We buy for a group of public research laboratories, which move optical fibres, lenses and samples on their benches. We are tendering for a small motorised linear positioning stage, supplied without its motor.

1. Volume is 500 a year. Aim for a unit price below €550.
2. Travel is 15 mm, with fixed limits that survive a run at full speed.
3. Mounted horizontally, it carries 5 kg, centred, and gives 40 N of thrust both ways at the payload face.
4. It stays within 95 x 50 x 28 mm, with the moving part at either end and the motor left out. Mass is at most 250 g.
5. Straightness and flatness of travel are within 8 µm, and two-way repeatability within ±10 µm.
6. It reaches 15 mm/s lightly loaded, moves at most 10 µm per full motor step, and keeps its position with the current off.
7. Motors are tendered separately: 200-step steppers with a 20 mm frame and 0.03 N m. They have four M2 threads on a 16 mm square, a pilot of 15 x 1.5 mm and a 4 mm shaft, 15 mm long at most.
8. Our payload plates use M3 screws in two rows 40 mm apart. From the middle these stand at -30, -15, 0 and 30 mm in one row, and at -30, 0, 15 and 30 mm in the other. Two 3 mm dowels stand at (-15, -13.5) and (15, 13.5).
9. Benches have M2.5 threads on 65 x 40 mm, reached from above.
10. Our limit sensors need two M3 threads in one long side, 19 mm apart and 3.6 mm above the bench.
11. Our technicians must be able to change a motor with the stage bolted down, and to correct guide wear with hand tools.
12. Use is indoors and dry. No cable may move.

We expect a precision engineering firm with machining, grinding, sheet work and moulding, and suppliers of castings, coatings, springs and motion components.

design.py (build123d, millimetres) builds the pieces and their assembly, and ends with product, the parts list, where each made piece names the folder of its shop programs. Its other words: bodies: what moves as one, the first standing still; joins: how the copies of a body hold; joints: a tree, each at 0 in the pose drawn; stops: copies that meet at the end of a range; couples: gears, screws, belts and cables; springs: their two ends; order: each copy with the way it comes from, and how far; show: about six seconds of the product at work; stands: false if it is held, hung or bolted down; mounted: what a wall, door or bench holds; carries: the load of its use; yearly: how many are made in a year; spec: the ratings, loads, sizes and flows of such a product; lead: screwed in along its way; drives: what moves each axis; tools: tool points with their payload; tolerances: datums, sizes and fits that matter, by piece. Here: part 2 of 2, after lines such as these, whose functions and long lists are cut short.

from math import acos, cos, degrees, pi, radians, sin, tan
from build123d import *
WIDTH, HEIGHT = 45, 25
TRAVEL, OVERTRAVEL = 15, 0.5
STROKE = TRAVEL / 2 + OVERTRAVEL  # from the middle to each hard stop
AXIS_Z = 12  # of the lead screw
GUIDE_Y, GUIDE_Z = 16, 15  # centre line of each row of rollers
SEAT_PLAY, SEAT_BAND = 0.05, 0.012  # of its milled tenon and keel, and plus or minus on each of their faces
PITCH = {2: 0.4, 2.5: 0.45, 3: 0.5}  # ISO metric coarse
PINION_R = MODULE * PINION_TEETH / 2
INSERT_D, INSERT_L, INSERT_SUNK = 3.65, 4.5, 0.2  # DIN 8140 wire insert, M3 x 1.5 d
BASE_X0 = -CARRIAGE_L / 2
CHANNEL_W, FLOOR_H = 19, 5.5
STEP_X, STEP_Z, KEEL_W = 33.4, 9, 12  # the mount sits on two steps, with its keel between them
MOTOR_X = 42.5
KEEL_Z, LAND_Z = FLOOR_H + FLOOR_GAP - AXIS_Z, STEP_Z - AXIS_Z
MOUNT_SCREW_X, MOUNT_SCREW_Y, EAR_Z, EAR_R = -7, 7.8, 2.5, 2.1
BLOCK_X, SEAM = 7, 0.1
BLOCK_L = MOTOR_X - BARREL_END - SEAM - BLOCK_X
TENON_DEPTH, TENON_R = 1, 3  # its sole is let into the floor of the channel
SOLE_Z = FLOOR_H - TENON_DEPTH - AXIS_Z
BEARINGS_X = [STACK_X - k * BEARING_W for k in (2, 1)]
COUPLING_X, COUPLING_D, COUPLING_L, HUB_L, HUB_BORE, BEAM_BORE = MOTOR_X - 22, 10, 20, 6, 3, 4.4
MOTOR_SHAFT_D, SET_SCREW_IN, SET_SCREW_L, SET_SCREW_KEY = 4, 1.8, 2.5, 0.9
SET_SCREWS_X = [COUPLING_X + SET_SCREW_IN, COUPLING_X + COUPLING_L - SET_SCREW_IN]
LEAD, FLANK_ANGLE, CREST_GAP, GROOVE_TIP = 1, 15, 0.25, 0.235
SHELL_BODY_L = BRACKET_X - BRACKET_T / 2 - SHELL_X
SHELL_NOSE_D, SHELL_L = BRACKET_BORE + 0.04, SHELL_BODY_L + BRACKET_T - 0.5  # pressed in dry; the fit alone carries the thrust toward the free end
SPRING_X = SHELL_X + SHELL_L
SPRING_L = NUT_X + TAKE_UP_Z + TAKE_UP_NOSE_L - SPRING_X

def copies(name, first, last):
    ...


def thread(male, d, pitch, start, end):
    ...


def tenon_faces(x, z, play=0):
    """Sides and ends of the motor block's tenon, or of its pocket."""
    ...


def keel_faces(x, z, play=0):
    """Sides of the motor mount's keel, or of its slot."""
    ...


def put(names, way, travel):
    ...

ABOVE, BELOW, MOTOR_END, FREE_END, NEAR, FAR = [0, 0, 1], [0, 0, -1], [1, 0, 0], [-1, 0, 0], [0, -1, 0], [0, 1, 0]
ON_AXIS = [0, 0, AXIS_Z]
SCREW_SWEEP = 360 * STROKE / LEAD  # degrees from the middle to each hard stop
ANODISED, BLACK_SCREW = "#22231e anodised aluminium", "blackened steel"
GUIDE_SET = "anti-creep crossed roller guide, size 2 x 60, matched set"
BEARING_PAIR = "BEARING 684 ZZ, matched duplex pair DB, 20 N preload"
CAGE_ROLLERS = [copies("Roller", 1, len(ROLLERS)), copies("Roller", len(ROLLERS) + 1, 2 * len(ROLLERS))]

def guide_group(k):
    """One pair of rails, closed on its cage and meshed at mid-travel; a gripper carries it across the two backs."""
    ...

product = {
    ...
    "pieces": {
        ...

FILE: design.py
        "Roller": {"bought": GUIDE_SET, "material": "bearing steel 100Cr6", "finish": "steel", "grams": 0.04},
        "Bearing inner ring": {"bought": BEARING_PAIR, "material": "bearing steel 100Cr6", "finish": "steel", "grams": 0.35},
        "Bearing outer ring": {"bought": BEARING_PAIR, "material": "bearing steel 100Cr6", "finish": "steel", "grams": 0.65},
        "Coupling": {"bought": "slit beam coupling 10 x 20, bores 3 and 4, 0.15 N m", "material": "aluminium 7075-T6", "finish": "aluminium", "grams": 3.3,
                     "threads": [thread(False, 2, PITCH[2], [-COUPLING_D / 2, 0, x - COUPLING_X], [-bore / 2, 0, x - COUPLING_X])
                                 for x, bore in zip(SET_SCREWS_X, (HUB_BORE, MOTOR_SHAFT_D))]},
        "Thread insert": {"bought": "wire thread insert DIN 8140 M3 x 4.5", "material": "stainless steel 304", "finish": "stainless steel", "grams": 0.1,
                          "threads": [thread(male, d, PITCH[3], [0, 0, 0], [0, 0, -INSERT_L]) for male, d in ((True, INSERT_D), (False, 3))]},
        "Lock screw": {"bought": "cup point set screw ISO 4029 M2 x 2.5", "material": "alloy steel 42CrMo4", "finish": BLACK_SCREW, "grams": 0.05,
                       "threads": [thread(True, 2, PITCH[2], [0, 0, 0], [0, 0, -SET_SCREW_L])]},
        "Set screw": {"bought": "ISO4026 M2x2.5", "finish": BLACK_SCREW},
        "End screw": {"bought": "ISO7045 M2.5x3", "finish": BLACK_SCREW},
        "Inner rail screw": {"bought": "ISO4762 M3x12", "finish": BLACK_SCREW},
        "Outer rail screw": {"bought": "ISO4762 M3x8", "finish": BLACK_SCREW},
        "Preload screw": {"bought": "ISO4762 M2x6", "finish": BLACK_SCREW},
        "Block screw": {"bought": "ISO4762 M2.5x6", "finish": BLACK_SCREW},
        "Retainer screw": {"bought": "ISO4762 M2x6", "finish": BLACK_SCREW},
        "Mount screw": {"bought": "ISO4762 M2x10", "finish": BLACK_SCREW},
        "Bracket screw": {"bought": "ISO4762 M3x6", "finish": BLACK_SCREW},
    },
    "bodies": {
        "frame": ["Base-1"],
        "carriage": ["Carriage-1", "Nut bracket-1", "Nut shell-1", "Lead nut-1", "Nut collar-1", "Nut spring-1", "Label-1", *copies("Lock screw", 1, 2),
                     *copies("Rail", 3, 4), *copies("Rack", 3, 4), *copies("End screw", 5, 8), *copies("Outer rail screw", 1, 8),
                     *copies("Bracket screw", 1, 2), *copies("Thread insert", 1, 8)],
        "spindle": ["Lead screw-1", "Locknut-1", "Coupling-1", *copies("Bearing inner ring", 1, 2), *copies("Set screw", 1, 2)],
        "near cage": ["Cage-1", *CAGE_ROLLERS[0]],
        "far cage": ["Cage-2", *CAGE_ROLLERS[1]],
        "near pinion": ["Pinion-1"],
        "far pinion": ["Pinion-2"],
    },
    "joins": [
        ["Nut shell-1", "Nut bracket-1", "press"],
        ["Nut collar-1", "Lead nut-1", "snap"],  # the empty fingers close to let it pass; with the screw in them they can't, and it is captive
        ["Label-1", "Carriage-1", "glue"],
        # Removable threadlocker on the threads that the reversing drive would work loose, and on those that are only lightly tightened
        ["Locknut-1", "Lead screw-1", "glue"], ["Set screw-1", "Coupling-1", "glue"],
        *[[screw, "Nut shell-1", "glue"] for screw in copies("Lock screw", 1, 2)],
        *[[screw, "Motor block-1", "glue"] for screw in copies("Retainer screw", 1, 4)],
        *[[screw, "Gib-1", "glue"] for screw in copies("Preload screw", 1, 3)],
    ],
    "joints": [
        {"name": "screw", "type": "hinge", "on": "frame", "moves": "spindle", "at": [BEARINGS_X[1], 0, AXIS_Z], "axis": FREE_END, "range": [-SCREW_SWEEP, SCREW_SWEEP]},
        {"name": "travel", "type": "slide", "on": "frame", "moves": "carriage", "at": [0, 0, GUIDE_Z], "axis": MOTOR_END, "range": [-STROKE, STROKE]},
        *[{"name": f"{side} cage", "type": "slide", "on": "frame", "moves": f"{side} cage", "at": [0, y, GUIDE_Z], "axis": MOTOR_END, "range": [-STROKE / 2, STROKE / 2]}
          for side, y in (("near", -GUIDE_Y), ("far", GUIDE_Y))],
        *[{"name": f"{side} pinion", "type": "hinge", "on": f"{side} cage", "moves": f"{side} pinion", "at": [0, way * GUIDE_Y, GUIDE_Z], "axis": [0, 0, -way]}
          for side, way in (("near", -1), ("far", 1))],
    ],
    "couples": [
        {"follows": "travel", "drive": "screw", "ratio": LEAD / 360, "between": ["Lead nut-1", "Lead screw-1"]},
        *[couple for k, side in ((1, "near"), (2, "far")) for couple in (
            {"follows": f"{side} pinion", "drive": "travel", "ratio": degrees(1 / PINION_R) / 2, "between": [f"Pinion-{k}", f"Rack-{k + 2}"]},
            {"follows": f"{side} cage", "drive": f"{side} pinion", "ratio": radians(PINION_R), "between": [f"Rack-{k}", f"Pinion-{k}"]})],
    ],
    "stops": [{"joint": "travel", "at": way * STROKE, "between": ["Nut bracket-1", "Base-1"]} for way in (-1, 1)],
    "springs": [{"copy": "Nut spring-1", "from": ["carriage", [SPRING_X, 0, AXIS_Z]], "to": ["carriage", [SPRING_X + SPRING_L, 0, AXIS_Z]]}],
    "order": [
        # The carriage lies on its back. Each guide lies in it by its own weight: the outer rail on its seat and shoulder, the inner one on its rest
        {"put": ["Carriage-1"]},
        put(copies("Thread insert", 1, 8), ABOVE, 8),
        guide_group(1), put(["@guide 1"], BELOW, 10),
        guide_group(2), put(["@guide 2"], BELOW, 10),
        {"group": "bed", "steps": [
            {"put": ["Base-1"]},
            put(["Gib-1"], ABOVE, 10),
            put(copies("Preload screw", 1, 3), FAR, 15),
            {"group": "drive", "steps": [
                {"put": ["Motor block-1"]},
                {"group": "spindle", "steps": [
                    {"put": ["Lead screw-1"]},
                    put(["Bearing inner ring-1", "Bearing outer ring-1"], MOTOR_END, 22),
                    put(["Bearing inner ring-2", "Bearing outer ring-2"], MOTOR_END, 18),
                    put(["Locknut-1"], MOTOR_END, 14)]},
                put(["@spindle"], FREE_END, 22),
                put(["Retainer-1"], FREE_END, 42),
                put(copies("Retainer screw", 1, 4), FREE_END, 10),
                put(["Coupling-1"], MOTOR_END, 15),
                put(copies("Set screw", 1, 2), ABOVE, 12),
                {"group": "nut", "steps": [
                    {"put": ["Nut bracket-1"]},
                    put(["Nut shell-1"], FREE_END, 8),
                    put(["Lead nut-1"], FREE_END, 28),
                    put(["Lock screw-1"], NEAR, 6), put(["Lock screw-2"], FAR, 6),
                    put(["Nut spring-1"], MOTOR_END, 12),
                    put(["Nut collar-1"], MOTOR_END, 10)]},
                {**put(["@nut"], FREE_END, 27), "lead": LEAD, "at": ON_AXIS}]},
            put(["@drive"], ABOVE, 20),
            put(copies("Block screw", 1, 2), BELOW, 10)]},
        # The base comes down on the inner rails with its gib slack. All rail screws go in snug; the preload then drives three rails home on lip and shoulders
        put(["@bed"], BELOW, 15),
        put(copies("Inner rail screw", 1, 8), BELOW, 16),
        put(copies("Outer rail screw", 1, 8), ABOVE, 12),
        # The bracket is tightened with the nut run up to the bearings
        put(copies("Bracket screw", 1, 2), ABOVE, 12),
        put(["Motor mount-1"], MOTOR_END, 12),
        put(copies("Mount screw", 1, 2), ABOVE, 20),
        put(["Label-1"], NEAR, 5),
    ],
    # A bare axis: the stepper (NEMA 8, 0.03 N m at least, 0.5 A a phase from a 24 V drive), the limit sensors and their cables are the user's,
    # so it has no drives and no wiring. Greased (friction 0.08), a thrust of 40 N takes 0.015 N m with the bearings; the nut's drag doesn't add
    "drives": [],
    "tools": [{"on": "Carriage-1", "at": [0, 0, HEIGHT], "payload_kg": 5}],
    "carries": [{"on": ["Carriage-1"], "newtons": 50}],
    "show": [
        {"move": {"screw": 360 * TRAVEL / 2 / LEAD}, "seconds": 1.5},
        {"move": {"screw": -360 * TRAVEL / 2 / LEAD}, "seconds": 3},
        {"move": {"screw": 0}, "seconds": 1.5},
    ],
    "tolerances": {
        "Base": {"features": [*tenon_faces(BLOCK_X + BLOCK_L / 2, FLOOR_H - TENON_DEPTH / 2, SEAT_PLAY), *keel_faces(MOTOR_X + MOUNT_SCREW_X, (FLOOR_H + STEP_Z) / 2, SEAT_PLAY)]},
        "Motor block": {"features": tenon_faces(BLOCK_L / 2, SOLE_Z + TENON_DEPTH / 2)},
        "Motor mount": {"features": keel_faces(MOUNT_SCREW_X, (KEEL_Z + LAND_Z) / 2)},
        "Nut bracket": {"features": [{"at": [0, 0, 0], "size": "H6"}]},
        "Nut shell": {"features": [{"at": [SHELL_NOSE_D / 2, 0, (SHELL_BODY_L + SHELL_L) / 2], "size": "js6"}]},
    },
    "stands": False,
    "mounted": ["Base-1"],
    "spec": {
        "size": [MOTOR_X - BASE_X0, WIDTH, HEIGHT],
        "grams": 200,  # without motor; an estimate
        "mates": [["Motor mount-1", "holes 16"]],
        "loads": [{"on": "Carriage-1", "newtons": 40, "way": MOTOR_END, "at": [0, 0, HEIGHT]}],
        "work": [{"drive": "screw", "by": "motor", "out": "travel", "travel": TRAVEL, "newtons": 40, "rated": 30}],
    },
}
